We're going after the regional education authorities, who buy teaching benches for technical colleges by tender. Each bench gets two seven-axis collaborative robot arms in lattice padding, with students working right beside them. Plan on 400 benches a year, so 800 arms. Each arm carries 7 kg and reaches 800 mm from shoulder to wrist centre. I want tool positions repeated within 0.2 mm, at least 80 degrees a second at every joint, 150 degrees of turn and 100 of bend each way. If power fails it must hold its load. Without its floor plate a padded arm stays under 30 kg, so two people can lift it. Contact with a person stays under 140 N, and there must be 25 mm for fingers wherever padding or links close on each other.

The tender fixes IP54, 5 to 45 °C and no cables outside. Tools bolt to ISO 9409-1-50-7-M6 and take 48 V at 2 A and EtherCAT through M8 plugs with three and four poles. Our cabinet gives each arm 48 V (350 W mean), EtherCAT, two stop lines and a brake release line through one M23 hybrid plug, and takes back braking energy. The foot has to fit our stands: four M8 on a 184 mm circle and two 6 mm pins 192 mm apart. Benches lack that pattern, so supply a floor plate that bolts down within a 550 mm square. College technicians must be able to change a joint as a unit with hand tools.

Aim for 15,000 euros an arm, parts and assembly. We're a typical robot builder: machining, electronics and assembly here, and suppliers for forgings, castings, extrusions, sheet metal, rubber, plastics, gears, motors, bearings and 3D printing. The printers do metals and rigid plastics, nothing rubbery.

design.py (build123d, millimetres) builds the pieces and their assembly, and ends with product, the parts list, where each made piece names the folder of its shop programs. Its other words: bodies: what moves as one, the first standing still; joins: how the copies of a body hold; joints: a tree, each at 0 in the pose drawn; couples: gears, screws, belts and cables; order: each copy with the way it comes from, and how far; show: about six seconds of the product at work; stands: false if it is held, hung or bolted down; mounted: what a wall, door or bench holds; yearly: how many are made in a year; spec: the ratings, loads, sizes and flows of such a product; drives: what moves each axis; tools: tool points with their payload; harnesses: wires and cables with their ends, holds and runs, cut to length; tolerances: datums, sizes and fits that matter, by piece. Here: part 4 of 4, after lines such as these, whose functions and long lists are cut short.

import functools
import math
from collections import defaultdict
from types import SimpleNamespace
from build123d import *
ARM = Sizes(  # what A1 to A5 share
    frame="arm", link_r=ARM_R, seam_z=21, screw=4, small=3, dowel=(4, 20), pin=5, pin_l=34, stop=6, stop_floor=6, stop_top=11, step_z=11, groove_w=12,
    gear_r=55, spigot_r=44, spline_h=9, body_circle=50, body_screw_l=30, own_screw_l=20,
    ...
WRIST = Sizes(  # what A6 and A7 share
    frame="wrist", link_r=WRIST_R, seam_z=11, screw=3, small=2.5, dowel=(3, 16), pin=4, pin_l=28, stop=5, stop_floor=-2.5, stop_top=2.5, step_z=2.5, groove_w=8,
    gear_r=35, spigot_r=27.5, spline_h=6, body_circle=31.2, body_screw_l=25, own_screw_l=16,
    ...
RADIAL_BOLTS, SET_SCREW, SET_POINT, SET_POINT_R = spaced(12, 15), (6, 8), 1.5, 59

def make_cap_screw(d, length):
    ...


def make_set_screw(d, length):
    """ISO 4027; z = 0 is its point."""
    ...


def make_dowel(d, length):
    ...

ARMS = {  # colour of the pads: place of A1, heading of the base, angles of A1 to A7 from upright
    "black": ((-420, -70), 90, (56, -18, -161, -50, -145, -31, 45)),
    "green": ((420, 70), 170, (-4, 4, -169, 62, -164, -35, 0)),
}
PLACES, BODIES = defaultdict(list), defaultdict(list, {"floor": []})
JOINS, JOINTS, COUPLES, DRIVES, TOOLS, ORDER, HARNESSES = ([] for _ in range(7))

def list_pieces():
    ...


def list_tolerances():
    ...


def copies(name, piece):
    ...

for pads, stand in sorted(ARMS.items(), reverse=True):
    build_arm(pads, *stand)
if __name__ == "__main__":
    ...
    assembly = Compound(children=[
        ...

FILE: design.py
        *copies("Cap screw M3x20, thread lock", make_cap_screw(3, 20)),  # Cap screw M3x20, thread lock
        *copies("Cap screw M3x25, thread lock", make_cap_screw(3, 25)),  # Cap screw M3x25, thread lock
        *copies("Cap screw M3x8, thread lock", make_cap_screw(3, 8)),  # Cap screw M3x8, thread lock
        *copies("Cap screw M4x12, thread lock", make_cap_screw(4, 12)),  # Cap screw M4x12, thread lock
        *copies("Cap screw M4x25, thread lock", make_cap_screw(4, 25)),  # Cap screw M4x25, thread lock
        *copies("Cap screw M4x30, thread lock", make_cap_screw(4, 30)),  # Cap screw M4x30, thread lock
        *copies("Cap screw M5x16, thread lock", make_cap_screw(5, 16)),  # Cap screw M5x16, thread lock
        *copies("Cap screw M8x25, thread lock", make_cap_screw(8, 25)),  # Cap screw M8x25, thread lock
        *copies("Set screw M6x8", make_set_screw(*SET_SCREW)),  # Set screw M6x8
        *copies("Dowel 3x16", make_dowel(*WRIST.dowel)),  # Dowel 3x16
        *copies("Dowel 4x20", make_dowel(*ARM.dowel)),  # Dowel 4x20
        *copies("Dowel 6x16", make_dowel(6, 16)),  # Dowel 6x16
    ])


def moves(seconds, **arms):
    return {"move": {f"{colour} A{k + 1}": a for colour in ARMS for k, a in enumerate(arms[colour])}, "seconds": seconds}


ARM_GRAMS, PAD_GRAMS, DISC_GRAMS = 23900, 2500, 4700
product = {
    "name": "Seven-axis collaborative robot arm with lattice padding",
    "yearly": 400,  # pairs of arms
    "pieces": list_pieces(),
    "bodies": dict(BODIES),
    "joins": JOINS,
    "joints": JOINTS,
    "couples": COUPLES,
    "drives": DRIVES,
    "tools": TOOLS,
    "harnesses": HARNESSES,
    "order": ORDER,
    "tolerances": list_tolerances(),
    "show": [
        moves(1.2, black=(-50, 0, 20, 10, 30, -20, -40), green=(-50, 0, 30, -10, 30, 20, 40)),
        moves(1.6, black=(-110, 58, 161, -25, 145, 96, -130), green=(-100, 36, 169, -137, 164, 100, 90)),
        moves(1.6, black=(-190, 48, 161, -35, 145, 96, 60), green=(-160, 26, 169, -147, 164, 100, -90)),
        moves(1.8, black=(-50, 0, 20, 10, 30, -20, -40), green=(-50, 0, 30, -10, 30, 20, 40)),
        moves(1.0, black=(0,) * 7, green=(0,) * 7)],
    "stands": False,  # at work an arm would tip its disc, so each disc is bolted to the bench
    "mounted": [f"Disc-{k + 1}" for k in range(len(ARMS))],
    "spec": {"grams": len(ARMS) * (ARM_GRAMS + PAD_GRAMS + DISC_GRAMS), "volts": 48, "watts": 350 * len(ARMS), "ip": 54, "celsius": [5, 45],
             "mates": [["Tool flange-1", "PCD 50"], ["Base-1", "PCD 184"]]},
}
